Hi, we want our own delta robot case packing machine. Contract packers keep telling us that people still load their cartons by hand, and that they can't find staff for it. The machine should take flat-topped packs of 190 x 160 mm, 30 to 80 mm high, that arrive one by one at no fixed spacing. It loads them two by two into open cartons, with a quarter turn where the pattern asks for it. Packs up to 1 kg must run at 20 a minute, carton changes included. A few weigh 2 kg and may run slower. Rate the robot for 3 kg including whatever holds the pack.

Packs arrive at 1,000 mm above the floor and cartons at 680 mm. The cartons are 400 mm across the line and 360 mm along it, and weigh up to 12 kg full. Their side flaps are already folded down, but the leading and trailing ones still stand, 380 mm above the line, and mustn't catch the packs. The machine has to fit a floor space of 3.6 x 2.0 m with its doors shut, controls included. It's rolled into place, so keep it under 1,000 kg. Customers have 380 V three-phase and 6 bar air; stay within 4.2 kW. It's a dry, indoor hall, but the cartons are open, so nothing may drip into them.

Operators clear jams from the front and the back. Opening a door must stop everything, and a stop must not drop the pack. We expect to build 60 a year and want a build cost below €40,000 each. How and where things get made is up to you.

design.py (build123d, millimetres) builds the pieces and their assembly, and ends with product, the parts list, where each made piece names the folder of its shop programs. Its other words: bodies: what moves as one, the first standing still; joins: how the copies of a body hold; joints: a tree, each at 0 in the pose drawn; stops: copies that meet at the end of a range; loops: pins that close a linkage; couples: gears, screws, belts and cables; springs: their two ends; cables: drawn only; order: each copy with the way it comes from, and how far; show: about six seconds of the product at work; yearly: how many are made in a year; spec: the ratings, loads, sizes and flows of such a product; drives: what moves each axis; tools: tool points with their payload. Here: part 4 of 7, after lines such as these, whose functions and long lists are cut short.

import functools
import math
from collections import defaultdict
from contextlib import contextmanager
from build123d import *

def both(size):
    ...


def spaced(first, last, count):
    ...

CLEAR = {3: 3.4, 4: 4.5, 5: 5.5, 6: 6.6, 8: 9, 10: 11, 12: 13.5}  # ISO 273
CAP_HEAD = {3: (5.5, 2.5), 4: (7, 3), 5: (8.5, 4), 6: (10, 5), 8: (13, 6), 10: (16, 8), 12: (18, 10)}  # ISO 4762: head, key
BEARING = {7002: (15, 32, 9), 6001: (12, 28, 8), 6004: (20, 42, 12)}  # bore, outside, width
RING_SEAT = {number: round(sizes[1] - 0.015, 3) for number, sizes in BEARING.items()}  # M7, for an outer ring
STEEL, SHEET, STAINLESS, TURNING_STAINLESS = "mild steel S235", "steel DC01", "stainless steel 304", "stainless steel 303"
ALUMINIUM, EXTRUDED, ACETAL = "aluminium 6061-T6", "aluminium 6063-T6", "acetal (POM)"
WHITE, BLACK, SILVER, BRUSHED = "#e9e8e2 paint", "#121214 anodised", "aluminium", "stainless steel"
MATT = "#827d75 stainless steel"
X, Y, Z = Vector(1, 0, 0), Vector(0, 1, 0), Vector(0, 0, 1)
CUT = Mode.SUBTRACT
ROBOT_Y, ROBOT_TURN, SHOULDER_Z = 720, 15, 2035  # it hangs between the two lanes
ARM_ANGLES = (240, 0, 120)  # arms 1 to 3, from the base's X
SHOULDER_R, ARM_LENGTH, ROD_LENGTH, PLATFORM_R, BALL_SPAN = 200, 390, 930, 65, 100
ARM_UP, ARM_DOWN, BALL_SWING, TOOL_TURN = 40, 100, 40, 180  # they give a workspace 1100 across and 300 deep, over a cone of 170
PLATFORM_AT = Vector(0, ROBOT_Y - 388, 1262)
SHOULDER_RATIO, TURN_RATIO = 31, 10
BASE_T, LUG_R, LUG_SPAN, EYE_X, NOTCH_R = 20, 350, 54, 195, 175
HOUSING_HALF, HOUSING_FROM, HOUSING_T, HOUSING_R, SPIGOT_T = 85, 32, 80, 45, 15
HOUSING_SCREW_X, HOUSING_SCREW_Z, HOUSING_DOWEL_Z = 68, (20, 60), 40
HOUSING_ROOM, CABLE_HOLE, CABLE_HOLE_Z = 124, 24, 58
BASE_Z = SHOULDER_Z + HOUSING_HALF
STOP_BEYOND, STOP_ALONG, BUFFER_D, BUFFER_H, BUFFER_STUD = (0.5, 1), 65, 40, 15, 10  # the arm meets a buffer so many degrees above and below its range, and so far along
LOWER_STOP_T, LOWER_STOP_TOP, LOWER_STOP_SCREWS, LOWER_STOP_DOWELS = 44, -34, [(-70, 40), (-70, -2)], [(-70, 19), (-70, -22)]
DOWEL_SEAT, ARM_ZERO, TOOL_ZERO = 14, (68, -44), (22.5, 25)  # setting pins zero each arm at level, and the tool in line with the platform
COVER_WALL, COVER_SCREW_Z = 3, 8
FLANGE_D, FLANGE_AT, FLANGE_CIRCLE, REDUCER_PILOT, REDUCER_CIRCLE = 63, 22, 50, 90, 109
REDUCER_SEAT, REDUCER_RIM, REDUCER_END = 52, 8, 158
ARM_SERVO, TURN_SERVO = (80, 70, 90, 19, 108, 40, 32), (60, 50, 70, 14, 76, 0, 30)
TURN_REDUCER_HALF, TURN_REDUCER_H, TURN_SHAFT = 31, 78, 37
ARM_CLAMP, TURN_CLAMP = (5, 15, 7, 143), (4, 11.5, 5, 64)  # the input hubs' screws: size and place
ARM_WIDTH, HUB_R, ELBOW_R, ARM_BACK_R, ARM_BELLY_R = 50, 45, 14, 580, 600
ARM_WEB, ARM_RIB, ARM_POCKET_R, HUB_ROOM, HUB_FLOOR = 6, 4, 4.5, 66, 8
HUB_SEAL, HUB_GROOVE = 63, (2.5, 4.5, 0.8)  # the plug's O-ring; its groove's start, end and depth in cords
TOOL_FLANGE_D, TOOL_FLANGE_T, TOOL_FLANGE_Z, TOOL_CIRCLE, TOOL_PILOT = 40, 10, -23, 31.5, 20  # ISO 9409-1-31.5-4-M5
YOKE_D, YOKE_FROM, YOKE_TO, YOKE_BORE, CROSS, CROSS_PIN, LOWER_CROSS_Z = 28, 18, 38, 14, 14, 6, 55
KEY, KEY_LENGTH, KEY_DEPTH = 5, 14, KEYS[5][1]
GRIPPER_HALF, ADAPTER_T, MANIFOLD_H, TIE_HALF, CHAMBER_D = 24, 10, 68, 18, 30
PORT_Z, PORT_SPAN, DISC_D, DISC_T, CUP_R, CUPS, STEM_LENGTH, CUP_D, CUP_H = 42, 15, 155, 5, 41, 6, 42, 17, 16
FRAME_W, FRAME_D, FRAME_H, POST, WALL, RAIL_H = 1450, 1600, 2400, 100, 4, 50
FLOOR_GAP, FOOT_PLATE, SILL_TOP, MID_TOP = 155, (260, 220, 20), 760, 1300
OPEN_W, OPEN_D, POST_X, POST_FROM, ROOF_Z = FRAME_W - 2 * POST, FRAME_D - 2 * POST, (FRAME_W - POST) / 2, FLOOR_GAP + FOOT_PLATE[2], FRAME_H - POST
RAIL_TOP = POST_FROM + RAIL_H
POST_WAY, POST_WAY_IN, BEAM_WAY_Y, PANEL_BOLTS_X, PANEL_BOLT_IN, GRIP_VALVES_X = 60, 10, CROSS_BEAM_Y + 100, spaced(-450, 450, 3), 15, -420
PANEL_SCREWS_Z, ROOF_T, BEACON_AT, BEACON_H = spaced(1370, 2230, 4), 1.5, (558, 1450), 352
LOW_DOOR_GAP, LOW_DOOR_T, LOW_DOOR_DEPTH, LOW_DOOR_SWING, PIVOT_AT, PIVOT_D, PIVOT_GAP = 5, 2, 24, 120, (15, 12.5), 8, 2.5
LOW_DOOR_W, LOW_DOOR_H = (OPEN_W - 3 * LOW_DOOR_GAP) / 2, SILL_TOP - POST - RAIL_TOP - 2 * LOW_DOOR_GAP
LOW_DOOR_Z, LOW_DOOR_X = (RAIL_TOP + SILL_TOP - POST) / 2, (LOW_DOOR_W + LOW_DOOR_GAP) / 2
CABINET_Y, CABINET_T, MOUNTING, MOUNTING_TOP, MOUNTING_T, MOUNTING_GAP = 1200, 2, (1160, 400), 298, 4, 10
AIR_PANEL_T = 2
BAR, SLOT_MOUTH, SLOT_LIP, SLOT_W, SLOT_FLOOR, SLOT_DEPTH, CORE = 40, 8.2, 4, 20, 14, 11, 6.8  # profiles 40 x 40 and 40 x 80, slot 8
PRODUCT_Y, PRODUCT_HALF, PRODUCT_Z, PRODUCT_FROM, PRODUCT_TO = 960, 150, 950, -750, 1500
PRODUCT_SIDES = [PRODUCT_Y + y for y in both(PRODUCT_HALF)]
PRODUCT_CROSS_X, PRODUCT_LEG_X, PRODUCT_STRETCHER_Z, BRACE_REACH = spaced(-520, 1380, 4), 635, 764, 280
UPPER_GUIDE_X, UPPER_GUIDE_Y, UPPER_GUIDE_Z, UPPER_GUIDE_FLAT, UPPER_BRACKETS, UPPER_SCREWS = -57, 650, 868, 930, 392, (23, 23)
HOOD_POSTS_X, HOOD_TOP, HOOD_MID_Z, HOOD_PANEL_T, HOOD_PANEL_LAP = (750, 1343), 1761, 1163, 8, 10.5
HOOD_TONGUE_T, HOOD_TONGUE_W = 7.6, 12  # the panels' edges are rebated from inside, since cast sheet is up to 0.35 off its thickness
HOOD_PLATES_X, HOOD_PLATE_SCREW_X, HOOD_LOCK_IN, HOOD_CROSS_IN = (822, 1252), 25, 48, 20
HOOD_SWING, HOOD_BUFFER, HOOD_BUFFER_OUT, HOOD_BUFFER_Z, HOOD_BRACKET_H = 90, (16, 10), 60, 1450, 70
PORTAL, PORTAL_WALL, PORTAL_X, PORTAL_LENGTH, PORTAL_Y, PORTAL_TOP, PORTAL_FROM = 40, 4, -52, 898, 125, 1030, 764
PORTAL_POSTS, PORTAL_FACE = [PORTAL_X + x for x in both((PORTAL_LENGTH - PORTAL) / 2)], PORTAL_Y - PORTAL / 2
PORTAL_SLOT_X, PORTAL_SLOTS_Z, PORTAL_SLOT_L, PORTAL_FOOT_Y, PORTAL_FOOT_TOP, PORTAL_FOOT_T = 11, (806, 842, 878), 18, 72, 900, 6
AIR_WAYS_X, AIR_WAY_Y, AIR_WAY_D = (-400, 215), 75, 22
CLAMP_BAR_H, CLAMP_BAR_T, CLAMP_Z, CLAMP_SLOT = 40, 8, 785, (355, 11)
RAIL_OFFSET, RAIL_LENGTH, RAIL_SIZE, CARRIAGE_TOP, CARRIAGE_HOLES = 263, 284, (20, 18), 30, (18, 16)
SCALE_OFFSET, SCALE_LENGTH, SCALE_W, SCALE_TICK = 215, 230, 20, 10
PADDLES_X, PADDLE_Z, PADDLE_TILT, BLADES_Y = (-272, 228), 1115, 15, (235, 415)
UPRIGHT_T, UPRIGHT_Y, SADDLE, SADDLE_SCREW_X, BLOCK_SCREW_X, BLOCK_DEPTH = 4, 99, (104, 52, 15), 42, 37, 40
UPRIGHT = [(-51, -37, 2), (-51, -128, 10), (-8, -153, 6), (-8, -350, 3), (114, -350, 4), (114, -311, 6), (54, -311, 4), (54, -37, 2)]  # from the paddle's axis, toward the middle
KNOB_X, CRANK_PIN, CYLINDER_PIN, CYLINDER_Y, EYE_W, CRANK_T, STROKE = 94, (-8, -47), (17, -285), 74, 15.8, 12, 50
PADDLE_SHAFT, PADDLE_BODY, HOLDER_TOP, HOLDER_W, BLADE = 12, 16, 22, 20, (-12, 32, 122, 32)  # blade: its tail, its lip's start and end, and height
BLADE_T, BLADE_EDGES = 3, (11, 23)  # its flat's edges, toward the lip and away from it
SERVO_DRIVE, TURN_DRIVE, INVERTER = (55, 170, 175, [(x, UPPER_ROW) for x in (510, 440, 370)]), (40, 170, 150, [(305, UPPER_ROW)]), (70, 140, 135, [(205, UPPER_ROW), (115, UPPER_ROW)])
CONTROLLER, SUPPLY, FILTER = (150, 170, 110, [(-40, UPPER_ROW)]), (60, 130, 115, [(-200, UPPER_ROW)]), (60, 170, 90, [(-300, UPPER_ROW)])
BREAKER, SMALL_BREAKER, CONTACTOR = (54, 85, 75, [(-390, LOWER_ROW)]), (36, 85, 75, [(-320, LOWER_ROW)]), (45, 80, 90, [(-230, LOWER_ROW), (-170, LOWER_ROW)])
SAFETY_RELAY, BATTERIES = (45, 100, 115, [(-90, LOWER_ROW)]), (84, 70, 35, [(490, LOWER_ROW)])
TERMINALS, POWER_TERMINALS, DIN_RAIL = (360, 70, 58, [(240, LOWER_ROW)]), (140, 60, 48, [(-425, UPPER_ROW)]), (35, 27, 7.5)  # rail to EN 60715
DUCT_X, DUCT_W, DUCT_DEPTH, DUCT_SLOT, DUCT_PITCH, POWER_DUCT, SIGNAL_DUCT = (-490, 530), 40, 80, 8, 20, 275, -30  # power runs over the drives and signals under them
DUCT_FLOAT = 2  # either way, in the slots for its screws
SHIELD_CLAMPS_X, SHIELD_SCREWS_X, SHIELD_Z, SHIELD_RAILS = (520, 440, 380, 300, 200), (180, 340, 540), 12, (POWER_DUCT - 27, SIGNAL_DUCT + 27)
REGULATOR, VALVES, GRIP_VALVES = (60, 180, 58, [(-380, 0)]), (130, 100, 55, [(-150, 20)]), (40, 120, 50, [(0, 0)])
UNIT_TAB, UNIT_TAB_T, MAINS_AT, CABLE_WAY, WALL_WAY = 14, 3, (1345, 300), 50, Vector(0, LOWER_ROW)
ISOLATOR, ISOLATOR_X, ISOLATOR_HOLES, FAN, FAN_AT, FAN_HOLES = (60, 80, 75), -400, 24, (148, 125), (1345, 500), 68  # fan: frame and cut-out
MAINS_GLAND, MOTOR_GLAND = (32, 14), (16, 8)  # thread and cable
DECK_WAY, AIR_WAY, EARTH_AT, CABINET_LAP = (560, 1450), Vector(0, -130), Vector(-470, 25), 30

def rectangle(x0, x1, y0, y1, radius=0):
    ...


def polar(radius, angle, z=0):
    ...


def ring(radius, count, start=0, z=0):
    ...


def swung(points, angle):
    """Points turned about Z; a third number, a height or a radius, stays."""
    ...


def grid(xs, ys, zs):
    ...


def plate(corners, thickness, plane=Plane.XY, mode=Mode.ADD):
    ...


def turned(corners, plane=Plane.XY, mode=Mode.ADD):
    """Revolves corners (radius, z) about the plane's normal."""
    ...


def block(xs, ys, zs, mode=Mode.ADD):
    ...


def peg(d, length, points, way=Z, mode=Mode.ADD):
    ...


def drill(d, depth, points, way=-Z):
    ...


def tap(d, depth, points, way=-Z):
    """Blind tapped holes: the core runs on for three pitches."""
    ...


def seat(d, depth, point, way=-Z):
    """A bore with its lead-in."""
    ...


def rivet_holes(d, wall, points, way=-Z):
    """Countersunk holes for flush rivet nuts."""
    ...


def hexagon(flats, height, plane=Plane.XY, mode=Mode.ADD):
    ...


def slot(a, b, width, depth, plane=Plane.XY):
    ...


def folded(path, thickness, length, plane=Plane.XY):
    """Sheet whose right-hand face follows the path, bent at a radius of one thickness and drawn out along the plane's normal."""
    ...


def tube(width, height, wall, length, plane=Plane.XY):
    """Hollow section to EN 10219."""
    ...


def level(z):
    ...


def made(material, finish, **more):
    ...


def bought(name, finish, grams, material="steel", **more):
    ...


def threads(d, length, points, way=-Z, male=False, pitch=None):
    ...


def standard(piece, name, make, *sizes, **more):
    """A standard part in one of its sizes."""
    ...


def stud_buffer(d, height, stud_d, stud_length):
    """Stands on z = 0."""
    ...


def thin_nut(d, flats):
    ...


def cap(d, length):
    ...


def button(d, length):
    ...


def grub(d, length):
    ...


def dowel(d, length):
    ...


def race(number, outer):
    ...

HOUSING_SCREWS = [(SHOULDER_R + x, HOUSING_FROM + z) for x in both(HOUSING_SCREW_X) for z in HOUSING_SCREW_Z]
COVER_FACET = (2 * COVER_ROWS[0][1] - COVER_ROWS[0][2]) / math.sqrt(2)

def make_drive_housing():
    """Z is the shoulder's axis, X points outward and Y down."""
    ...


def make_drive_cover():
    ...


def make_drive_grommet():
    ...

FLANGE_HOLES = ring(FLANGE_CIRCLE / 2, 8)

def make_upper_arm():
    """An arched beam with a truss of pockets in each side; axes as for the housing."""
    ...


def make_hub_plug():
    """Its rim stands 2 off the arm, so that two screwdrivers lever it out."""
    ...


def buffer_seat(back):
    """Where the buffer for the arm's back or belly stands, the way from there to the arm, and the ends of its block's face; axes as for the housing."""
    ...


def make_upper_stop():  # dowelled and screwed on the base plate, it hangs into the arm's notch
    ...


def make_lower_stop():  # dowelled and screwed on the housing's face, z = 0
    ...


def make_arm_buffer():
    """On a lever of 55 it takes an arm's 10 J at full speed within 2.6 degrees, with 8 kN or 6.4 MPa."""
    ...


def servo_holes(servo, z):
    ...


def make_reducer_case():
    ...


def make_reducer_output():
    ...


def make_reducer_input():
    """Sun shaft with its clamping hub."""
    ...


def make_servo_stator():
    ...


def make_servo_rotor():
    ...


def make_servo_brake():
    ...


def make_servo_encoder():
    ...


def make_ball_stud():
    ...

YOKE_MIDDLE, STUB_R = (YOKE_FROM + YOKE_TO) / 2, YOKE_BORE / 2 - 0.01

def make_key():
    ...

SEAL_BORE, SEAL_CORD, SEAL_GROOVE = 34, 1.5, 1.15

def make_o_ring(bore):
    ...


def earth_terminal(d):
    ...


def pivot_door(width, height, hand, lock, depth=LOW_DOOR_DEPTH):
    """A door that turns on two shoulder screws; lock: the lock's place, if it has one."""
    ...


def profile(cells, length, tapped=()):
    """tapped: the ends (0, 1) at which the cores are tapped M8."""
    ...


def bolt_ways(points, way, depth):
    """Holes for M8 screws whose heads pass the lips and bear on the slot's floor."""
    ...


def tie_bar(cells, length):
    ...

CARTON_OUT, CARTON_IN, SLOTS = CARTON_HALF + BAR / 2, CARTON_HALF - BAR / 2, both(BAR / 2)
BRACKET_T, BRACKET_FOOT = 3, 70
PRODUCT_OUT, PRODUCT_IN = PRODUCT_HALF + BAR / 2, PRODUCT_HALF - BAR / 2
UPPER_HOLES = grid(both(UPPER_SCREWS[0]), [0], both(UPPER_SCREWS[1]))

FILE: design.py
@made(STAINLESS, MATT)
def make_upper_bracket():
    """y = 0 lies on the stretcher, z from the floor."""
    front, knee, bolt = UPPER_GUIDE_Y + 2 - (PRODUCT_Y - PRODUCT_OUT), UPPER_GUIDE_Z - 52, PRODUCT_STRETCHER_Z + BAR / 2
    with BuildPart() as bracket:
        folded([(front, UPPER_GUIDE_Z + 38), (front, knee), (-BRACKET_T, knee), (-BRACKET_T, bolt - 14)], BRACKET_T, 76, Plane.YZ.offset(-38))
        drill(CLEAR[5], BRACKET_T, [p + Vector(0, front, UPPER_GUIDE_Z) for p in UPPER_HOLES], Y)
        drill(CLEAR[8], BRACKET_T, grid(SLOTS, [0], [bolt]), -Y)
    return bracket.part


# ---------------------------------------------------------------- Camera hood
HOOD_FLOOR, HOOD_GAP = PRODUCT_Z + BAR, HOOD_POSTS_X[1] - HOOD_POSTS_X[0] - BAR
HOOD_X, HOOD_LOW_Z = sum(HOOD_POSTS_X) / 2, HOOD_FLOOR + BAR / 2
HOOD_DOOR = (HOOD_GAP - 10, HOOD_TOP - BAR - HOOD_MID_Z - BAR / 2 - 2 * PIVOT_GAP)
HOOD_PIVOT_X = HOOD_X - HOOD_DOOR[0] / 2 + PIVOT_AT[0]
HOOD_LOCK = Vector(HOOD_LOCK_IN - HOOD_DOOR[0] / 2, 0)


@made(EXTRUDED, SILVER)
def make_hood_post():
    """The rails' screws come from +X."""
    with BuildPart() as upright:
        profile(1, HOOD_TOP - BAR - HOOD_FLOOR, (1,))
        bolt_ways(grid([BAR / 2], [0], [HOOD_LOW_Z - HOOD_FLOOR, HOOD_MID_Z - HOOD_FLOOR]), -X, BAR)
    return upright.part


@made(EXTRUDED, SILVER)
def make_hood_rail():
    return tie_bar(1, HOOD_GAP)


HOOD_STOP = Vector(HOOD_POSTS_X[1] - 120, PRODUCT_SIDES[0] + LOW_DOOR_DEPTH - PIVOT_AT[1] + CAP_HEAD[5][0] / 2, HOOD_MID_Z + BAR / 2)


@made(EXTRUDED, SILVER)
def make_hood_sill():
    start = HOOD_POSTS_X[0] + BAR / 2
    with BuildPart() as rail:
        profile(1, HOOD_GAP, (0, 1))
        drill(6, BAR, [(BAR / 2, 0, HOOD_PIVOT_X - start)], -X)
        tap(5, 9, [(BAR / 2, PRODUCT_SIDES[0] - HOOD_STOP.Y, HOOD_STOP.X - start)], -X)
    return rail.part


@made(EXTRUDED, SILVER)
def make_hood_top_rail():
    """X points up and +Y outward."""
    length = HOOD_GAP + 2 * BAR
    with BuildPart() as rail:
        profile(1, length)
        bolt_ways(grid([BAR / 2], [0], [BAR / 2, length - BAR / 2]), -X, BAR)
        bolt_ways(grid([0], [BAR / 2], [BAR / 2 + HOOD_CROSS_IN, length / 2, length - BAR / 2 - HOOD_CROSS_IN]), -Y, BAR)
        drill(6, BAR, [(-BAR / 2, 0, HOOD_PIVOT_X - HOOD_X + length / 2)], X)
    return rail.part


def hood_panel(width, height):
    """Z points into the hood."""
    x, y, outside = width / 2 + HOOD_PANEL_LAP, height / 2 + HOOD_PANEL_LAP, level(-HOOD_TONGUE_T / 2)
    with BuildPart() as panel:
        plate(rectangle(*both(x), *both(y), 2), HOOD_TONGUE_T, outside)
        plate(rectangle(*both(x - HOOD_TONGUE_W), *both(y - HOOD_TONGUE_W), 2), HOOD_PANEL_T, outside)
    return panel.part


CREAM = "#e2ded2 plastic"


@made("acrylic", CREAM)
def make_hood_skirt():
    return hood_panel(HOOD_GAP, HOOD_MID_Z - HOOD_LOW_Z - BAR)


@made("acrylic", CREAM)
def make_hood_back():
    return hood_panel(HOOD_GAP, HOOD_TOP - BAR - HOOD_MID_Z - BAR / 2)


@made("acrylic", CREAM)
def make_hood_lid():
    return hood_panel(HOOD_GAP / 2 - BAR / 2 - HOOD_CROSS_IN, 2 * PRODUCT_IN)


HOOD_END_SCREWS = grid(both(PRODUCT_HALF), (HOOD_MID_Z + 60, HOOD_TOP - BAR - 60), [0])


@made(SHEET, "#e2ded2 paint")
def make_hood_end():
    with BuildPart() as end:
        plate(rectangle(*both(PRODUCT_HALF + 12), HOOD_MID_Z + BAR / 2, HOOD_TOP - BAR - 2, 4), ROOF_T)
        drill(CLEAR[5], ROOF_T, HOOD_END_SCREWS, Z)
    return end.part


@made(SHEET, "#e2ded2 paint")
def make_hood_door():
    return pivot_door(*HOOD_DOOR, 1, HOOD_LOCK)


HOOD_BUFFER_FOOT = Vector(HOOD_PIVOT_X - PIVOT_AT[1] - HOOD_BUFFER[1] - HOOD_POSTS_X[0], -HOOD_BUFFER_OUT)
HOOD_BRACKET_SCREWS = grid([0], [0], SLOTS)


@made(STAINLESS, MATT)
def make_door_stop_bracket():  # y = 0 lies on the hood's post; the open door meets its buffer, with the lock 44 short of the side pane
    leg = HOOD_BUFFER_FOOT.X
    with BuildPart() as bracket:
        folded([(leg, -HOOD_BUFFER_OUT - 12), (leg, 0), (3 - BAR / 2, 0)], BRACKET_T, HOOD_BRACKET_H, level(-HOOD_BRACKET_H / 2))
        drill(CLEAR[8], BRACKET_T, HOOD_BRACKET_SCREWS, -Y)
        drill(CLEAR[5], BRACKET_T, [HOOD_BUFFER_FOOT], -X)
    return bracket.part


@bought("rubber buffer 16 x 10 on a steel plate with stud M5", "black rubber", 5, "rubber NR", threads=threads(5, 10, [(0, 0, 0)], male=True))
def make_door_buffer():
    return stud_buffer(*HOOD_BUFFER, 5, 10)


HOOD_PLATE_SCREWS = grid(both(HOOD_PLATE_SCREW_X), [HOOD_LOW_Z - PRODUCT_Z, *SLOTS], [0])


@made(STAINLESS, MATT)
def make_hood_plate():
    with BuildPart() as strap:
        plate(rectangle(*both(BAR), -BAR, 2 * BAR - 4, 2), BRACKET_T)
        for x in both(HOOD_PLATE_SCREW_X):
            slot(*[(x, y) for y in SLOTS], CLEAR[8], BRACKET_T)
            drill(CLEAR[8], BRACKET_T, [(x, HOOD_LOW_Z - PRODUCT_Z, 0)], Z)
    return strap.part


CAMERA_SCREWS = grid([0], both(45), [0])


@bought("smart camera 5 MP with 8 mm lens and ring light, Ethernet, 24 V 18 W", "black paint", 650, "aluminium")
def make_camera():
    with BuildPart() as camera:
        block(both(18), both(56), (-4, 0))
        block(both(22), both(30), (-70, -4))
        turned([(0, -70), (16, -70), (16, -100), (37, -100), (37, -118), (20, -118), (14, -112), (0, -112)])
        drill(CLEAR[5], 4, CAMERA_SCREWS)
    return camera.part


# ---------------------------------------------------------------- Flap station
RAIL_HOLES = grid(spaced(-120, 120, 5), [0], [0])
RAIL_NUTS = [p + Vector(x, 0, PORTAL / 2) for x in both(RAIL_OFFSET) for p in RAIL_HOLES]
SCALE_EYE = Vector(8 - SCALE_LENGTH / 2, 0)


@made(STEEL, WHITE)
def make_portal_beam():
    with BuildPart() as beam:
        tube(PORTAL, PORTAL, PORTAL_WALL, PORTAL_LENGTH, Plane.YZ.offset(-PORTAL_LENGTH / 2))
        rivet_holes(5, PORTAL_WALL, RAIL_NUTS)
    return beam.part


@made(STEEL, WHITE)
def make_portal_post():
    with BuildPart() as upright:
        tube(PORTAL, PORTAL, PORTAL_WALL, PORTAL_TOP - PORTAL - PORTAL_FROM, level(PORTAL_FROM))
        drill(4, PORTAL_WALL, grid(both(PORTAL_SLOT_X), [-PORTAL / 2], PORTAL_SLOTS_Z), Y)
    return upright.part


PORTAL_FOOT_SCREWS = grid(both(PORTAL_SLOT_X), [PORTAL_FOOT_Y - PORTAL_FACE], [SILL_TOP + PORTAL_FOOT_T])


@made(STEEL, WHITE)
def make_portal_foot():
    with BuildPart() as foot:
        folded([(-52, SILL_TOP), (0, SILL_TOP), (0, PORTAL_FOOT_TOP)], PORTAL_FOOT_T, PORTAL, Plane.YZ.offset(-PORTAL / 2))
        drill(CLEAR[6], PORTAL_FOOT_T, PORTAL_FOOT_SCREWS)
        for p in grid(both(PORTAL_SLOT_X), PORTAL_SLOTS_Z, [0]):
            slot(*[(p.X, p.Y + z) for z in both(PORTAL_SLOT_L / 2)], CLEAR[5], PORTAL_FOOT_T, Plane.XZ)
    return foot.part


@made(STEEL, WHITE)
def make_clamp_bar():
    with BuildPart() as bar:
        plate(rectangle(*both(PORTAL_LENGTH / 2 - PORTAL), *both(CLAMP_BAR_H / 2)), CLAMP_BAR_T)
        slot(*[(x, 0) for x in both(CLAMP_SLOT[0])], CLAMP_SLOT[1], CLAMP_BAR_T)
    return bar.part


@made(STAINLESS, BRUSHED)
def make_scale():
    half = SCALE_LENGTH / 2
    with BuildPart() as rule:
        plate([(-half, -SCALE_W / 2, 9), (half, -SCALE_W / 2), (half, SCALE_W / 2), (-half, SCALE_W / 2, 9)], 1)
        drill(CLEAR[4], 1, [SCALE_EYE], Z)
    return rule.part


CARRIAGE_L, RAIL_FLOOR, RAIL_STOP_D = 76, 9.5, 9
CARRIAGE_SCREWS = grid(both(CARRIAGE_HOLES[0]), both(CARRIAGE_HOLES[1]), [CARRIAGE_TOP])


@bought(f"profile rail size 20, {RAIL_LENGTH} long", "steel", 620)
def make_guide_rail():
    with BuildPart() as rail:
        block(both(RAIL_LENGTH / 2), both(RAIL_SIZE[0] / 2), (0, RAIL_SIZE[1]))
        for side in both(1):
            block(both(RAIL_LENGTH / 2), (side * 8, side * 10), (7, 12), CUT)
        drill(6, RAIL_SIZE[1], RAIL_HOLES, Z)
        drill(9.5, RAIL_SIZE[1], [p + Z * RAIL_FLOOR for p in RAIL_HOLES], Z)
    return rail.part


@bought("stop screw M5 for a profile rail of size 20", "blackened steel", 8, threads=threads(5, 20, [(0, 0, 0)], male=True))
def make_rail_stop():  # its head stands 2 above the rail
    height = RAIL_SIZE[1] - RAIL_FLOOR + 2
    with BuildPart() as screw:
        turned([(0, -20), (2.5, -20), (2.5, 0), (RAIL_STOP_D / 2, 0), (RAIL_STOP_D / 2, height), (0, height)])
        hexagon(4, 4, level(height - 4), CUT)
    return screw.part


@bought("ball carriage for a profile rail of size 20", "steel", 300, threads=threads(5, 8, CARRIAGE_SCREWS))
def make_carriage():
    with BuildPart() as carriage:
        block(both(CARRIAGE_L / 2), both(20), (5, CARRIAGE_TOP))
        block(both(CARRIAGE_L / 2), both(RAIL_SIZE[0] / 2 + 0.03), (0, RAIL_SIZE[1] + 0.03), CUT)
        for side in both(1):
            block(both(CARRIAGE_L / 2), (side * 8.1, side * 11), (7.05, 11.95))
        drill(5, 8, CARRIAGE_SCREWS)
    return carriage.part


SADDLE_Z, SADDLE_FRONT = PORTAL_TOP + CARRIAGE_TOP, UPRIGHT_Y + UPRIGHT_T - PORTAL_Y
BLOCK_H = PADDLE_Z - SADDLE_Z - SADDLE[2]


@made(ALUMINIUM, SILVER)
def make_saddle():
    with BuildPart() as saddle:
        block(both(SADDLE[0] / 2), (SADDLE_FRONT, SADDLE_FRONT + SADDLE[1]), (0, SADDLE[2]))
        drill(CLEAR[5], SADDLE[2], [(p.X, p.Y, SADDLE[2]) for p in CARRIAGE_SCREWS])
        drill(9.5, 6, [(p.X, p.Y, SADDLE[2]) for p in CARRIAGE_SCREWS])
        drill(6, SADDLE[2], grid(both(BLOCK_SCREW_X), [0], [0]), Z)
        tap(5, 10, grid(both(SADDLE_SCREW_X), [SADDLE_FRONT], [SADDLE[2] / 2]), Y)
    return saddle.part


@made(ALUMINIUM, SILVER)
def make_bearing_block():
    """Z is the paddle's axis, from the block's front."""
    foot, bore, deep = 16 - BLOCK_H, RING_SEAT[6001], BEARING[6001][2]
    with BuildPart() as housing:
        plate([(-44, -BLOCK_H), (44, -BLOCK_H), (44, foot), (26, foot, 5.5), (26, 27, 3), (-26, 27, 3), (-26, foot, 5.5), (-44, foot)], BLOCK_DEPTH, level(-BLOCK_DEPTH))
        drill(24, BLOCK_DEPTH, [(0, 0, 0)])
        seat(bore, deep, (0, 0, 0))
        seat(bore, deep, (0, 0, -BLOCK_DEPTH), Z)
        drill(CLEAR[6], 16, grid(both(BLOCK_SCREW_X), [-BLOCK_H], [-BLOCK_DEPTH / 2]), Y)
    return housing.part


SADDLE_BOLTS = grid(both(SADDLE_SCREW_X), [SADDLE_Z + SADDLE[2] / 2 - PADDLE_Z], [0])
FOOT_BOLTS = grid([CYLINDER_PIN[0] + 22], [CYLINDER_PIN[1] + y for y in (2, -16)], [0])
KNOB_AT, NUT_PIN = Vector(KNOB_X, CLAMP_Z - PADDLE_Z), X * 12  # the pin reaches through the slot into the upright, and keeps the nut from turning


@made(STAINLESS, MATT)
def make_upright():
    with BuildPart() as upright:
        plate(UPRIGHT, UPRIGHT_T, level(-UPRIGHT_T / 2))
        drill(CLEAR[5], UPRIGHT_T, [p + Z * (UPRIGHT_T / 2) for p in SADDLE_BOLTS + FOOT_BOLTS])
        drill(CLEAR[8], UPRIGHT_T, [KNOB_AT + Z * (UPRIGHT_T / 2)])
        drill(6.2, UPRIGHT_T, [KNOB_AT + NUT_PIN + Z * (UPRIGHT_T / 2)])
    return upright.part


@bought("star knob 40 with M8 x 20 stud", "black plastic", 35, "plastic", threads=threads(8, 20, [(0, 0, 0)], male=True))
def make_star_knob():
    with BuildPart() as knob:
        turned([(0, -20), (4, -20), (4, 0), (9, 0), (9, 12), (20, 15), (20, 26, 4), (0, 26)])
        drill(12, 16, ring(22.5, 7, 0, 27))
    return knob.part


@made(STEEL, "zinc steel")
def make_clamp_nut():
    with BuildPart() as tab:
        plate(rectangle(-20, 20, -13, 13, 3), 8)
        drill(8, 8, [(0, 0, 0)], Z)
        drill(6, 8, [NUT_PIN], Z)
    return tab.part


EYE_BACK = CYLINDER_Y + 8
FOOT_T = UPRIGHT_Y - EYE_BACK


@made(ALUMINIUM, SILVER)
def make_cylinder_foot():
    x, y = CYLINDER_PIN
    with BuildPart() as foot:
        plate([(x - 11, y + 11, 3), (x - 11, y - 10, 3), (x + 31, y - 28, 3), (x + 31, y + 11, 3)], FOOT_T, level(-FOOT_T / 2))
        drill(6, FOOT_T, [(x, y, FOOT_T / 2)])
        drill(CLEAR[5], FOOT_T, [p + Z * (FOOT_T / 2) for p in FOOT_BOLTS])
    return foot.part


# ISO 6432 puts the rod's shoulder 95 + 80 from the rear pin. The longer rod adds 20, the lock nut and 4 of thread for setting 8, and the eye 36: 239 from pin to pin
BARREL_STROKE, ROD_EXTENSION, ROD_EYE = 80, 20, 36
CYLINDER = (f"pneumatic cylinder ISO 6432, bore 20, stroke {STROKE} (barrel for {BARREL_STROKE} with a stop tube of {BARREL_STROKE - STROKE}), piston rod extended by {ROD_EXTENSION}, "
            "with lock nut, rod eye M8, flow controls and two reed switches, 188 N at 6 bar")
CYLINDER_SPAN, CYLINDER_CAPS, REED_SWITCHES = math.dist(CRANK_PIN, CYLINDER_PIN), (16, 38, 55 + BARREL_STROKE, 91 + BARREL_STROKE), (54, 104)
AIR_PORTS = [Vector(-26, 0, (a + b) / 2) for a, b in (CYLINDER_CAPS[:2], CYLINDER_CAPS[2:])]


def eye(z, way):
    peg(18, EYE_W, [(0, -EYE_W / 2, z)], Y)
    block(both(6), both(EYE_W / 2), (z, z + 18 * way))
    drill(PIVOT_D + 0.05, EYE_W, [(0, EYE_W / 2, z)], -Y)


@bought(CYLINDER, "aluminium", 230, "aluminium")
def make_cylinder_barrel():
    a, b, c, d = CYLINDER_CAPS
    with BuildPart() as barrel:
        turned([(0, a), (15, a), (15, b), (12, b), (12, c), (15, c), (15, d - 16), (11, d - 16), (11, d), (0, d)])
        eye(0, 1)
        for z in REED_SWITCHES:
            block((-17, -11), both(3), (z, z + 22))
        for port in AIR_PORTS:
            peg(9, 26, [(-8, 0, port.Z - 3)], -X)
            peg(10, 16, [port], -Z)
        turned([(0, 60), (10.02, 60), (10.02, 70 + STROKE + 0.1), (4.02, 70 + STROKE + 0.1), (4.02, d), (0, d)], mode=CUT)
    return barrel.part


@bought(CYLINDER, "chrome", 90)
def make_piston_rod():
    with BuildPart() as piston:
        turned([(0, 60), (10, 60), (10, 70), (4, 70), (4, CYLINDER_SPAN - ROD_EYE), (6.5, CYLINDER_SPAN - ROD_EYE), (6.5, CYLINDER_SPAN - 14), (0, CYLINDER_SPAN - 14)])
        hexagon(13.5, 4, level(CYLINDER_SPAN - ROD_EYE - 4))
        eye(CYLINDER_SPAN, -1)
    return piston.part


BLOCK_Y = PORTAL_Y - BLOCK_DEPTH / 2
CRANK_ARM, CRANK_HUB = math.hypot(*CRANK_PIN), BLOCK_Y - EYE_BACK

@made(ALUMINIUM, "#8f8d89 anodised")
def make_crank():
    """The pin lies toward +X, and the nose at +Z bears on the bearing's inner ring."""
    with BuildPart() as crank:
        peg(42, CRANK_HUB - 2, [(0, 0, 0)])
        plate([(0, -13), (CRANK_ARM + 10, -10, 9), (CRANK_ARM + 10, 10, 9), (0, 13)], CRANK_T)
        fillet([e for e in crank.edges().filter_by(Axis.Z) if e.center().X < 20], 6)
        peg(16.5, CRANK_HUB, [(0, 0, 0)])
        drill(PADDLE_SHAFT, CRANK_HUB, [(0, 0, 0)], Z)
        drill(6, CRANK_T, [(CRANK_ARM, 0, 0)], Z)
        drill(6, 21, [(0, 0, CRANK_T)], -X)
    return crank.part


@bought("large washer 6.6 x 22 x 2, DIN 440", "blackened steel", 5)
def make_crank_washer():
    with BuildPart() as disc:
        turned(rectangle(CLEAR[6] / 2, 11, 0, 2))
    return disc.part


FLAT_ANGLE = math.degrees(math.atan2(CRANK_PIN[1], CRANK_PIN[0])) - PADDLE_TILT  # of the shaft's flats, in a holder


@made(TURNING_STAINLESS, BRUSHED)
def make_paddle_shaft():
    """Z runs to the rear from the crank's face; set screws bear on its flats."""
    r, shoulder, end = PADDLE_SHAFT / 2 - 0.005, CRANK_HUB + BLOCK_DEPTH, BLADES_Y[1] + HOLDER_W - EYE_BACK
    with BuildPart() as shaft:
        turned([(0, 0), (r - 0.5, 0), (r, 0.5), (r, shoulder), (PADDLE_BODY / 2, shoulder), (PADDLE_BODY / 2, end - 1), (PADDLE_BODY / 2 - 1, end), (0, end)])
        block((-r, 1 - r), both(r), (CRANK_T - 6, CRANK_T + 6), CUT)
        tap(6, 13, [(0, 0, 0)], Z)
        for y in BLADES_Y:
            block((PADDLE_BODY / 2 - 1, PADDLE_BODY), both(PADDLE_BODY), (y - EYE_BACK - 7, y - EYE_BACK + 7), CUT)
    return shaft.part


BLADE_SCREWS = grid((-3, 19), [0], [0])


@made(ALUMINIUM, SILVER)
def make_blade_holder():
    with BuildPart() as holder:
        plate([*swung([(15, -9, 3), (15, 9, 3)], FLAT_ANGLE), (30, 4, 4), (30, HOLDER_TOP), (-15, HOLDER_TOP)], HOLDER_W, level(-HOLDER_W / 2))
        drill(PADDLE_BODY, HOLDER_W, [(0, 0, HOLDER_W / 2)])
        drill(6, 15, [polar(15, FLAT_ANGLE)], polar(-1, FLAT_ANGLE))
        tap(5, 9, [p + Y * HOLDER_TOP for p in BLADE_SCREWS], -Y)
    return holder.part


def blade(hand):
    """Lies on z = 0, with its lip toward hand * -Y."""
    tail, start, end, height = BLADE
    with BuildPart() as paddle:
        folded([(hand * y, z) for y, z in [(-18, height), (-18, 0), (BLADE_EDGES[1], 0)]][::hand], BLADE_T, end - start, Plane.YZ.offset(start))
        fillet(paddle.edges().filter_by(Axis.Y).group_by(Axis.Z)[-1], 8)
        plate(rectangle(tail, end - 10, *sorted((-hand * BLADE_EDGES[0], hand * BLADE_EDGES[1]))), BLADE_T)
        drill(CLEAR[5], BLADE_T, BLADE_SCREWS, Z)
    return paddle.part


@made(STAINLESS, BRUSHED)
def make_left_blade():
    return blade(1)


@made(STAINLESS, BRUSHED)
def make_right_blade():
    return blade(-1)


# ---------------------------------------------------------------- Cabinet and air panel
CABINET_Z, CABINET_H, CABINET_DEPTH = (RAIL_TOP + SILL_TOP) / 2, SILL_TOP - RAIL_TOP, FRAME_D - POST - CABINET_Y
MOUNTING_BOLTS = grid(both(MOUNTING[0] / 2 - 15), both(MOUNTING[1] / 2 - 15), [0])
LIP_SCREWS = grid(PANEL_BOLTS_X, [-CABINET_H / 2 - PANEL_BOLT_IN], [CABINET_DEPTH - CABINET_T])
DECK_SCREWS = grid(PANEL_BOLTS_X, [CABINET_H / 2 + CABINET_T], [CABINET_DEPTH + PANEL_BOLT_IN])
AIR_PANEL_SCREWS = grid(PANEL_BOLTS_X, both(LOW_DOOR_Z - RAIL_TOP + PANEL_BOLT_IN), [0])
PANEL_UNITS, AIR_UNITS = [SERVO_DRIVE, TURN_DRIVE, INVERTER, CONTROLLER, SUPPLY, FILTER, BREAKER, SMALL_BREAKER, CONTACTOR, SAFETY_RELAY, BATTERIES], [REGULATOR, VALVES]


def unit_screws(unit):
    return grid([0], both((unit[1] + UNIT_TAB) / 2), [0])


def rail_screws(unit):
    return grid(both((unit[0] + UNIT_TAB) / 2), [0], [0])


DUCT_SCREWS = grid((DUCT_X[0] - UNIT_TAB / 2, DUCT_X[1] + UNIT_TAB / 2), [0], [0])
SHIELD_SCREWS = grid(SHIELD_SCREWS_X, [0], [0])


def unit_holes(units):
    return [Vector(place) + p for unit in units for place in unit[3] for p in unit_screws(unit)]


@made(SHEET, WHITE)
def make_cabinet_shell():
    """Floor, wall and deck in one; z = 0 is the wall's outside."""
    with BuildPart() as shell:
        low, deck, lip = -CABINET_H / 2, CABINET_H / 2 + CABINET_T, CABINET_DEPTH - CABINET_T
        folded([(low - CABINET_LAP, lip), (low, lip), (low, 0), (deck, 0), (deck, CABINET_DEPTH + CABINET_LAP)], CABINET_T, OPEN_W - 2 * CABINET_T, Plane.YZ.offset(CABINET_T - OPEN_W / 2))
        drill(CLEAR[5], CABINET_T, LIP_SCREWS, Z)
        drill(CLEAR[5], CABINET_T, DECK_SCREWS, -Y)
        drill(5, CABINET_T, [p + Y * (LOW_DOOR_Z - CABINET_Z) for p in MOUNTING_BOLTS], Z)
        drill(CABLE_WAY, CABINET_T, [WALL_WAY + Y * (LOW_DOOR_Z - CABINET_Z)], Z)
        drill(CABLE_WAY, CABINET_T, [(-DECK_WAY[0], deck, DECK_WAY[1] - CABINET_Y)], -Y)
    return shell.part


FAN_SCREWS, ISOLATOR_SCREWS = grid(both(FAN_HOLES), both(FAN_HOLES), [0]), grid(both(ISOLATOR_HOLES), both(ISOLATOR_HOLES), [0])


def cabinet_end(gland):
    mains, fan = (Vector(y - CABINET_Y, z - CABINET_Z) for y, z in (MAINS_AT, FAN_AT))
    with BuildPart() as end:
        plate(rectangle(0, CABINET_DEPTH, -CABINET_H / 2, CABINET_H / 2 + CABINET_T), CABINET_T)
        drill(gland[0] + 0.3, CABINET_T, [mains], Z)
        plate(rectangle(*both(FAN[1] / 2), *both(FAN[1] / 2), 8), CABINET_T, Plane(fan), CUT)
        drill(CLEAR[4], CABINET_T, [fan + p for p in FAN_SCREWS], Z)
    return end.part


@made(SHEET, WHITE)
def make_cabinet_left_end():
    return cabinet_end(MOTOR_GLAND)


@made(SHEET, WHITE)
def make_cabinet_right_end():
    return cabinet_end(MAINS_GLAND)


@bought("polyurethane seam sealant, one bead", "white rubber", 30, "rubber")
def make_cabinet_seam():
    """It fills the gap between an end sheet, on x = 0, and the round corner of a post whose face is y = 0."""
    r, half = 1.5 * WALL, (CABINET_H + CABINET_T) / 2
    with BuildPart() as seam:
        plate([(0, -r), (r + 4, 0), (r, 0), (r, r - 1), (0, r - 1)], 2 * half, level(-half))
        drill(2 * r, 2 * half, [(r, r, half)])
        for end in both(1):
            block((-CABINET_T, 0), (0, r + 4), (end * (half - CABINET_T), end * half))
    return seam.part


def louvred_filter(depth):
    """Its frame lies on z = 0 outside the wall."""
    frame, body = FAN[0] / 2, FAN[1] / 2 - 0.5
    with BuildPart() as unit:
        plate(rectangle(*both(frame), *both(frame), 4), 5)
        plate(rectangle(*both(body), *both(body), 12), depth, level(-depth))
        for y in spaced(-48, 48, 9):
            block(both(54), (y - 3.5, y + 3.5), (-depth, 5), CUT)
        drill(CLEAR[4], 5, FAN_SCREWS, Z)
    return unit.part


@bought("filter fan 148 with louvres and mat, 24 V 5 W, 60 m3/h, IP54", "grey plastic", 550, "plastic")
def make_filter_fan():  # the cabinet's 290 W warm its air by 9 K
    return louvred_filter(62)


@bought("outlet filter 148 with louvres and mat, IP54", "grey plastic", 170, "plastic")
def make_outlet_filter():
    return louvred_filter(20)


def cable_gland(thread, lead):
    r, bore = thread / 2, lead / 2
    with BuildPart() as gland:
        turned([(bore, -10), (r, -10), (r, 0), (r + 3, 0), (r + 3, r + 8), (r - 1, r + 14), (bore, r + 14)])
    return gland.part


@bought("cable gland M32 for 11 to 21 mm, IP68", "grey plastic", 30, "plastic", threads=threads(32, 10, [(0, 0, 0)], male=True, pitch=1.5))
def make_cable_gland():
    return cable_gland(*MAINS_GLAND)


@bought("cable gland M16 for 5 to 10 mm, IP68", "grey plastic", 8, "plastic", threads=threads(16, 10, [(0, 0, 0)], male=True, pitch=1.5))
def make_small_cable_gland():
    return cable_gland(*MOTOR_GLAND)


@bought("gland lock nut M16x1.5", "grey plastic", 1.5, "plastic", threads=threads(16, 4, [(0, 0, 4)], pitch=1.5))
def make_small_gland_nut():
    return thin_nut(16, 22)


@bought("gland lock nut M32x1.5", "grey plastic", 5, "plastic", threads=threads(32, 4, [(0, 0, 4)], pitch=1.5))
def make_gland_nut():
    return thin_nut(32, 41)


def grommet(hole, wall):
    """Its flange lies under z = 0."""
    r = hole / 2
    with BuildPart() as bush:
        turned([(r - 2.5, -3), (r + 4, -3), (r + 4, 0), (r, 0), (r, wall), (r + 0.8, wall), (r - 1, wall + 3), (r - 2.5, wall + 3)])
    return bush.part


@bought(f"open cable grommet for a hole of {CABLE_WAY}, EPDM", "black rubber", 6, "rubber EPDM")
def make_wall_grommet():
    return grommet(CABLE_WAY, CABINET_T)


# Each cable's size and its place in an entry plate
WALL_LEADS = [(10, Vector())] + list(zip((4, 4, 4, 4, 4, 5, 5, 5, 6, 6), ring(16, 10)))
DECK_LEADS = [(12, Vector(-6, -4)), (5, Vector(-6, 10))]
ENTRY_PLATE = f"cable entry grommet for a hole of {CABLE_WAY}, with a sealing and gripping membrane for each of its {{}} cables, EPDM, IP65"


def entry_plate(leads):
    with BuildPart() as entry:
        add(grommet(CABLE_WAY, CABINET_T))
        peg(CABLE_WAY - 4, CABINET_T + 6, [Z * -3])
        for d, point in leads:
            drill(d, CABINET_T + 6, [point - Z * 3], Z)
    return entry.part


@bought(ENTRY_PLATE.format(len(WALL_LEADS)), "black rubber", 18, "rubber EPDM")
def make_wall_entry_grommet():
    return entry_plate(WALL_LEADS)


@bought(ENTRY_PLATE.format(len(DECK_LEADS)), "black rubber", 18, "rubber EPDM")
def make_deck_entry_grommet():
    return entry_plate(DECK_LEADS)


@bought(f"open cable grommet for a hole of {POST_WAY}, EPDM", "black rubber", 9, "rubber EPDM")
def make_frame_grommet():
    return grommet(POST_WAY, WALL)


@bought(f"open cable grommet for a hole of {AIR_WAY_D}, EPDM", "black rubber", 2.5, "rubber EPDM")
def make_sill_grommet():
    return grommet(AIR_WAY_D, WALL)


@bought("weld-on earth stud M6 with toothed lock washer, ring lug and nut", "zinc steel", 10)
def make_earth_stud():
    with BuildPart() as post:
        peg(6, 14, [(0, 0, 0)])
        peg(12, 4, [(0, 0, 0)])
        hexagon(10, 5, level(4))
    return post.part


@bought("earth screw M5 with toothed lock washer and ring lug", "zinc steel", 5, threads=threads(5, 8, [(0, 0, 0)], male=True))
def make_profile_earth():
    return earth_terminal(5)


@made("galvanised steel DX51D", "zinc steel")
def make_mounting_plate():
    with BuildPart() as panel:
        plate(rectangle(*both(MOUNTING[0] / 2), -MOUNTING[1] / 2, MOUNTING_TOP, 5), MOUNTING_T)
        drill(CLEAR[5], MOUNTING_T, MOUNTING_BOLTS, Z)
        drill(4, MOUNTING_T, unit_holes(PANEL_UNITS), Z)
        drill(4, MOUNTING_T, [Vector(unit[3][0]) + p for unit in (TERMINALS, POWER_TERMINALS) for p in rail_screws(unit)], Z)
        drill(4, MOUNTING_T, [p + Y * y for y in (POWER_DUCT, SIGNAL_DUCT) for p in DUCT_SCREWS] + [p + Y * y for y in SHIELD_RAILS for p in SHIELD_SCREWS], Z)
        drill(POST_WAY, MOUNTING_T, [WALL_WAY], Z)
        drill(4, MOUNTING_T, [EARTH_AT], Z)
    return panel.part


@made(SHEET, WHITE)
def make_air_panel():
    with BuildPart() as panel:
        plate(rectangle(*both(OPEN_W / 2 - 20), *both(LOW_DOOR_H / 2 + 30), 5), AIR_PANEL_T)
        drill(4, AIR_PANEL_T, unit_holes(AIR_UNITS), Z)
        drill(CABLE_WAY, AIR_PANEL_T, [AIR_WAY], Z)
        drill(CLEAR[5], AIR_PANEL_T, AIR_PANEL_SCREWS, Z)
    return panel.part


def panel_unit(unit, terminals=2, fins=0):
    """A case with two screw tabs and rows of terminals on its front."""
    width, height, depth = unit[:3]
    with BuildPart() as case:
        plate(rectangle(*both(width / 2), *both(height / 2), 2), depth - 8)
        plate(rectangle(-10, 10, *both(height / 2 + UNIT_TAB), 3), UNIT_TAB_T)
        for y in spaced(12 - height / 2, height / 2 - 12, terminals):
            block(both(width / 2 - 4), (y - 8, y + 8), (depth - 8, depth))
        for k in range(fins):
            block((width / 2 - 8, width / 2), both(height / 2), (12 + 10 * k, 17 + 10 * k), CUT)
        drill(CLEAR[4], UNIT_TAB_T, unit_screws(unit), Z)
    return case.part


@bought("servo drive 1 kW, 220 V, 7.6 A rated, 23 A peak, EtherCAT, safe torque off, brake output", "#2d2f33 plastic", 1300, "plastic")
def make_servo_drive():
    return panel_unit(SERVO_DRIVE, 4, 6)


@bought("servo drive 400 W, 220 V, 2.8 A rated, 10 A peak, EtherCAT, safe torque off", "#2d2f33 plastic", 900, "plastic")
def make_turn_drive():
    return panel_unit(TURN_DRIVE, 4, 6)


@bought("frequency inverter 400 W, 220 V 2.5 A, for induction and permanent magnet motors", "#45484d plastic", 900, "plastic")
def make_inverter():
    return panel_unit(INVERTER, 3, 4)


@bought("robot and machine controller with EtherCAT, vision link and 32 inputs and outputs, 24 V 40 W", "#6b6f75 plastic", 1500, "plastic")
def make_controller():
    return panel_unit(CONTROLLER, 3)


@bought("power supply 220 V to 24 V 10 A, 240 W", "aluminium", 1000, "aluminium")
def make_power_supply():
    return panel_unit(SUPPLY, 2, 6)


@bought("line filter, three phases and neutral, 440 V 20 A", "aluminium", 1100, "aluminium")
def make_line_filter():
    return panel_unit(FILTER)


@bought("isolator switch with extension shaft, four poles, 400 V 32 A", "grey plastic", 280, "plastic")
def make_isolator():
    with BuildPart() as case:
        add(panel_unit(ISOLATOR))
        peg(6, POST + 12, [(0, 0, 0)], -Z)
    return case.part


@bought("red and yellow padlock handle for an isolator", "#d8b020 plastic", 45, "plastic")
def make_isolator_handle():  # it turns the isolator's shaft a quarter turn
    with BuildPart() as handle:
        plate(rectangle(-32, 32, -32, 32, 5), 4)
        peg(44, 14, [(0, 0, 4)])
        plate(rectangle(-5, 5, -22, 22, 4), 14, level(18))
        drill(6.1, 14, [(0, 0, 0)], Z)
        drill(CLEAR[4], 4, ISOLATOR_SCREWS, Z)
    return handle.part


@bought("circuit breaker, two poles, C 4 A, 220 V", "white plastic", 230, "plastic")
def make_small_breaker():
    return panel_unit(SMALL_BREAKER)


@bought("circuit breaker, three poles, C 16 A, 400 V", "white plastic", 350, "plastic")
def make_breaker():
    return panel_unit(BREAKER)


@bought("contactor, three poles, 400 V 18 A, coil 24 V, with mirror contact", "grey plastic", 380, "plastic")
def make_contactor():
    return panel_unit(CONTACTOR)


@bought("safety relay, two channels, manual reset, with instant contacts and contacts delayed by 0.2 s for stop category 1, 24 V", "#d8b020 plastic", 200, "plastic")
def make_safety_relay():
    return panel_unit(SAFETY_RELAY)


def terminal_rail(unit, count):
    """Terminal blocks side by side on a top-hat rail, whose ends take the screws."""
    (length, height, depth), (brim, crown, rise) = unit[:3], DIN_RAIL
    side = [(height / 2, rise), (height / 2, depth - 8), (height / 2 - 4, depth - 8), (height / 2 - 4, depth), (8, depth), (8, depth - 5)]
    hat = [(crown / 2, 0), (crown / 2, rise - 1), (brim / 2, rise - 1), (brim / 2, rise), (crown / 2 - 1, rise), (crown / 2 - 1, 1)]
    with BuildPart() as strip:
        for half, run in ((hat, length + 2 * UNIT_TAB), (side, length)):
            plate(half + [(-y, z) for y, z in half[::-1]], run, Plane.YZ.offset(-run / 2))
        with Locations(*grid(spaced(*both(length / 2), count + 1)[1:-1], [0], [depth])):
            Box(0.6, height, 4, mode=CUT)
        drill(CLEAR[4], 1, rail_screws(unit), Z)
    return strip.part


@bought("terminal strip on DIN rail 35: 60 double-deck terminals (120 circuits), four 2 A and two 4 A fuse terminals, and two earth terminals, 500 V 24 A", "grey plastic", 1050, "plastic")
def make_terminal_strip():
    return terminal_rail(TERMINALS, 68)


@bought("terminal strip on DIN rail 35: 12 bridged four-wire terminals for three phases and neutral, and 10 earth terminals, 800 V 32 A", "grey plastic", 380, "plastic")
def make_power_terminals():
    return terminal_rail(POWER_TERMINALS, 22)


@bought(f"slotted wiring duct {DUCT_W} x {DUCT_DEPTH} with snap-on lid and adhesive back, PVC, {DUCT_X[1] - DUCT_X[0]} long", "grey plastic", 560, "PVC")
def make_wire_duct():
    start, end = DUCT_X
    with BuildPart() as duct:
        block(DUCT_X, both(DUCT_W / 2), (0, DUCT_DEPTH))
        block(DUCT_X, both(DUCT_W / 2 - 2), (2, DUCT_DEPTH - 2), CUT)
        block((start - UNIT_TAB, end + UNIT_TAB), both(DUCT_W / 2), (0, 2))
        with Locations(*grid(range(start + DUCT_PITCH // 2, end, DUCT_PITCH), [0], [DUCT_DEPTH / 2])):
            Box(DUCT_SLOT, DUCT_W, DUCT_DEPTH - 10, mode=CUT)
        for point in DUCT_SCREWS:
            slot(*[point + X * dx for dx in both(DUCT_FLOAT)], CLEAR[4], 2)
    return duct.part


@bought("EMC shield rail with five clamps for cables of 4 to 8 mm, tinned steel", "zinc steel", 150)
def make_shield_rail():
    with BuildPart() as rail:
        block((SHIELD_SCREWS[0].X - 7, SHIELD_SCREWS[-1].X + 7), both(5), (0, UNIT_TAB_T))
        for x in SHIELD_CLAMPS_X:
            plate([(x - 7, 0), (x + 7, 0), (x + 7, SHIELD_Z + 7, 4), (x - 7, SHIELD_Z + 7, 4)], 10, Plane.XZ.offset(-5))
        drill(DUCT_SLOT, 10, grid(SHIELD_CLAMPS_X, [5], [SHIELD_Z]), -Y)
        drill(CLEAR[4], UNIT_TAB_T, SHIELD_SCREWS, Z)
    return rail.part


@bought("encoder battery box with four plug-in lithium thionyl chloride cells ER14505, 3.6 V 2.6 Ah, not rechargeable, each with protection diode and fuse", "black plastic", 150, "plastic")
def make_battery_box():
    return panel_unit(BATTERIES)


@bought("filter-regulator G1/4 with shut-off valve, branch outlet, then 24 V dump valve and pressure switch, 10 bar", "grey plastic", 600, "aluminium")
def make_air_regulator():
    return panel_unit(REGULATOR)


@bought("valve manifold with two 5/2 solenoid valves, 24 V 1 W", "aluminium", 450, "aluminium")
def make_valve_manifold():
    return panel_unit(VALVES)


@bought("valve block for an ejector: bistable supply valve, blow-off valve, and vacuum switch on the blow-off line, 24 V 2 W", "black plastic", 250, "plastic")
def make_gripper_valves():
    return panel_unit(GRIP_VALVES)


# ---------------------------------------------------------------- Assembly: each copy's place, body, joins and step
# Every screw, stud and set screw in the robot, on a shaft or in a pivot is set in medium threadlocker
places, bodies = defaultdict(list), defaultdict(list, frame=[])
joins, joints, loops, couples, stops, springs, drives, cables, order = ([] for _ in range(9))
benches = [order]
HERE = Location()


def at(origin, z=Z, x=None):
    """A place with its Z along z and its X along x."""
    z = Vector(z)
    return Plane(Vector(origin), x_dir=x or (X if abs(z.normalized().X) < 0.9 else Y), z_dir=z).location


def spot(place, point=(0, 0, 0)):
    return (place * Pos(Vector(point))).position


def aim(place, way=Z):
    return spot(place, way) - spot(place)


def copy(make, place, body="frame"):
    places[make.piece].append(place)
    name = f"{make.piece}-{len(places[make.piece])}"
    bodies[body].append(name)
    return name


def put(names, way=None, travel=100, **more):
    benches[-1].append({"put": [names] if isinstance(names, str) else list(names), **({"from": way, "travel": travel} if way else {}), **more})


def fit(make, place, way=None, travel=100, body="frame", **held):
    """One copy, put in as a step of its own; held: weld=, press=, glue=, ... name what it is joined to."""
    name = copy(make, place, body)
    put(name, way, travel)
    joins.extend([name, other, how] for how, others in held.items() for other in ([others] if isinstance(others, str) else others))
    return name


def screws(make, place, points, head=Z, body="frame", room=5, then=None):
    """Screws or nuts at points of a place, with their heads toward head; then: the rest of their way out."""
    names = [copy(make, place * at(p, head), body) for p in points]
    length = make.args[1] if hasattr(make, "args") and len(make.args) > 1 else 20
    put(names, path=[aim(place, head) * (length + room), then]) if then else put(names, aim(place, head), length + room)
    return names


def inserts(make, place, points, host, head=Z, body="frame"):
    """Rivet nuts, crimped into a wall from the side of head."""
    joins.extend([name, host, "crimp"] for name in screws(make, place, points, head, body))


def studs(make, place, points, host, body="frame"):
    """Clinch studs, pressed through a sheet from its face z = 0."""
    # They go in before the sheet is coated, with their threads capped; the order lists them later
    names = [copy(make, place * Pos(p), body) for p in points]
    put(names, -aim(place), 30)
    joins.extend([name, host, "press"] for name in names)


def bearing(number, place, way, outer_body, inner_body, travel=40):
    rings = copy(race(number, True), place, outer_body), copy(race(number, False), place, inner_body)
    put(rings, way, travel)
    return rings


@contextmanager
def bench(name):
    """What is fitted inside is built aside, as the group @name."""
    benches.append([])
    yield "@" + name
    steps = benches.pop()
    benches[-1].append({"group": name, "steps": steps})


def joint(name, kind, on, moves, point, axis, span=None, **more):
    joints.append({"name": name, "type": kind, "on": on, "moves": moves, "at": point, "axis": axis, **({"range": span} if span else {}), **more})


# ---------------------------------------------------------------- Robot
ROBOT = Pos(0, ROBOT_Y, 0) * Rot(0, 0, ROBOT_TURN)
BASE = ROBOT * Pos(0, 0, BASE_Z)
PLATFORM = Pos(PLATFORM_AT) * Rot(0, 0, ROBOT_TURN)
SHOULDERS = [ROBOT * Rot(0, 0, angle) * at((SHOULDER_R, 0, SHOULDER_Z), Y) for angle in ARM_ANGLES]
WRISTS = [spot(PLATFORM, polar(PLATFORM_R, angle)) for angle in ARM_ANGLES]


def arm_angle(shoulder, wrist):
    """Degrees below level at which an arm's rods reach the platform."""
    to = spot(shoulder.inverse(), wrist)
    along = (to.length**2 + ARM_LENGTH**2 - ROD_LENGTH**2) / (2 * ARM_LENGTH)
    return math.degrees(math.atan2(to.Y, to.X) - math.acos(along / math.hypot(to.X, to.Y)))


POSE = [arm_angle(shoulder, wrist) for shoulder, wrist in zip(SHOULDERS, WRISTS)]
ARMS = [shoulder * Rot(0, 0, angle) for shoulder, angle in zip(SHOULDERS, POSE)]
ELBOWS = [spot(arm, X * ARM_LENGTH) for arm in ARMS]
UPPER_CROSS, LOWER_CROSS = spot(BASE, Z * (BASE_T - TURN_SHAFT - YOKE_FROM)), spot(PLATFORM, Z * LOWER_CROSS_Z)
SHAFT_WAY, SHAFT_LENGTH = (LOWER_CROSS - UPPER_CROSS).normalized(), (LOWER_CROSS - UPPER_CROSS).length
FIRST_PIN = aim(BASE, X)
SECOND_PIN = SHAFT_WAY.cross(FIRST_PIN).normalized()
GRIPPER = PLATFORM * Pos(0, 0, TOOL_FLANGE_Z - ADAPTER_T - MANIFOLD_H)
TOOL_POINT = spot(GRIPPER, Z * -(DISC_T + STEM_LENGTH + CUP_H))


def rod_place(k, side, lower=False):
    """At a ball of arm k, with Z along the rod and X toward the other rod."""
    across, way = aim(SHOULDERS[k]), (WRISTS[k] - ELBOWS[k]).normalized()
    inward = (across - way * across.dot(way)).normalized() * -side
    return at((WRISTS if lower else ELBOWS)[k] + across * (side * BALL_SPAN / 2), -way if lower else way, inward)


def rod_body(k, side):
    return f"rod {k + 1}{'a' if side < 0 else 'b'}"


def arm_stop(name, make, place, z=0):
    foot, way, _ = buffer_seat(make is make_upper_stop)
    with bench(name) as group:
        fit(make, place)
        screws(make_arm_buffer, place, [foot + Z * z], way)
    return group


def shoulder_drive(k):
    n, place, arm, out = k + 1, SHOULDERS[k], ARMS[k], aim(SHOULDERS[k])
    moving, rotor = f"arm {n}", f"rotor {n}"
    with bench(f"drive {n}") as drive:
        housing = fit(make_drive_housing, place * Pos(0, 0, HOUSING_FROM))
        for point in grid(both(HOUSING_SCREW_X), [DOWEL_SEAT - HOUSING_HALF], [HOUSING_FROM + HOUSING_DOWEL_Z]):
            fit(dowel(8, 24), place * at(point, -Y), Z, 30, press=housing)
        for point in LOWER_STOP_DOWELS:
            fit(dowel(8, 24), place * at((*point, HOUSING_FROM + DOWEL_SEAT), -Z), -out, 30, press=housing)
        put(arm_stop(f"lower stop {n}", make_lower_stop, place * Pos(0, 0, HOUSING_FROM), BUFFER_D / 2 - LOWER_STOP_T), -out, 30)
        screws(cap(8, 60), place, [(*p, HOUSING_FROM - LOWER_STOP_T) for p in LOWER_STOP_SCREWS], -Z)
        fit(make_drive_grommet, place * at((-HOUSING_HALF, 0, HOUSING_FROM + CABLE_HOLE_Z), -X), aim(place, -X), 20, press=housing)
        case, output, sun = copy(make_reducer_case, place), copy(make_reducer_output, arm, moving), copy(make_reducer_input, place, rotor)
        put([case, output, sun], out, 120)
        screws(cap(5, 20), place, ring(REDUCER_CIRCLE / 2, 8, 22.5, REDUCER_SEAT + REDUCER_RIM))
        face = place * Pos(0, 0, REDUCER_END)
        stator, shaft = copy(make_servo_stator, face), copy(make_servo_rotor, face, rotor)
        put([stator, shaft, copy(make_servo_brake, face * Pos(0, 0, ARM_SERVO[4])), copy(make_servo_encoder, face * Pos(0, 0, sum(ARM_SERVO[4:6])))], out, 50)
        joins.append([sun, shaft, "clamp"])
        screws(cap(6, 20), face, servo_holes(ARM_SERVO, 8))
        screws(cap(5, 16), place, [ARM_CLAMP[1:]], Y, rotor)
        fit(dowel(6, 16), arm * Pos(FLANGE_HOLES[0] + Z * (FLANGE_AT + 7 - 16)), -out, 30, moving, press=output)
        beam = fit(make_upper_arm, arm, -out, 60, moving)
        screws(cap(6, 25), arm, [p + Z * HUB_FLOOR for p in FLANGE_HOLES[1:]], -Z, moving)
        with bench(f"hub plug {n}") as plug:
            joins.append([fit(make_hub_plug, arm * Pos(0, 0, -ARM_WIDTH / 2), body=moving), beam, "press"])
            fit(standard("Hub seal", f"ORING {HUB_SEAL}x{SEAL_CORD}", make_o_ring, HUB_SEAL), arm * Pos(0, 0, sum(HUB_GROOVE[:2]) / 2 - ARM_WIDTH / 2), out, 15, moving)
        put(plug, -out, 20)
        for side in both(1):
            fit(make_ball_stud, arm * at((ARM_LENGTH, 0, side * BALL_SPAN / 2), Z * -side), out * side, 25, moving)
        cover = place * Pos(0, 0, HOUSING_FROM + HOUSING_T)
        fit(make_drive_cover, cover, out, 260)
        for way in ring(1, 4, 45):
            screws(button(4, 10), cover, [way * (COVER_FACET - 0.07) + Z * COVER_SCREW_Z], way)
    put(drive, -Z, 300)
    screws(cap(8, 30), BASE, swung([(*p, BASE_T - 9) for p in HOUSING_SCREWS], ARM_ANGLES[k]))
    joint(f"shoulder {n}", "hinge", "frame", moving, spot(place, Z * REDUCER_SEAT), out, [-ARM_UP - POSE[k], ARM_DOWN - POSE[k]])
    joint(f"shoulder motor {n}", "hinge", "frame", rotor, spot(face), out)
    couples.append({"follows": f"shoulder motor {n}", "drive": f"shoulder {n}", "ratio": SHOULDER_RATIO, "between": [sun, output], "unit": True})
    drives.append({"joint": f"shoulder {n}", "by": [stator, shaft], "rated": 92, "peak": 275, "speed": 580, "brake": True})


def keyed(shaft, place, body):
    """A key in the stub on which a yoke at that place will sit."""
    fit(make_key, place * Pos(YOKE_BORE / 2 - KEY_DEPTH, 0, YOKE_MIDDLE), aim(place, X), 15, body, press=shaft)


def set_screws(place, body):
    screws(grub(5, 6), place, [(YOKE_BORE / 2 + KEY - KEY_DEPTH + 6, 0, YOKE_MIDDLE)], X, body)
    screws(grub(5, 6), place, [(0, YOKE_BORE / 2 + 6, YOKE_MIDDLE)], Y, body)
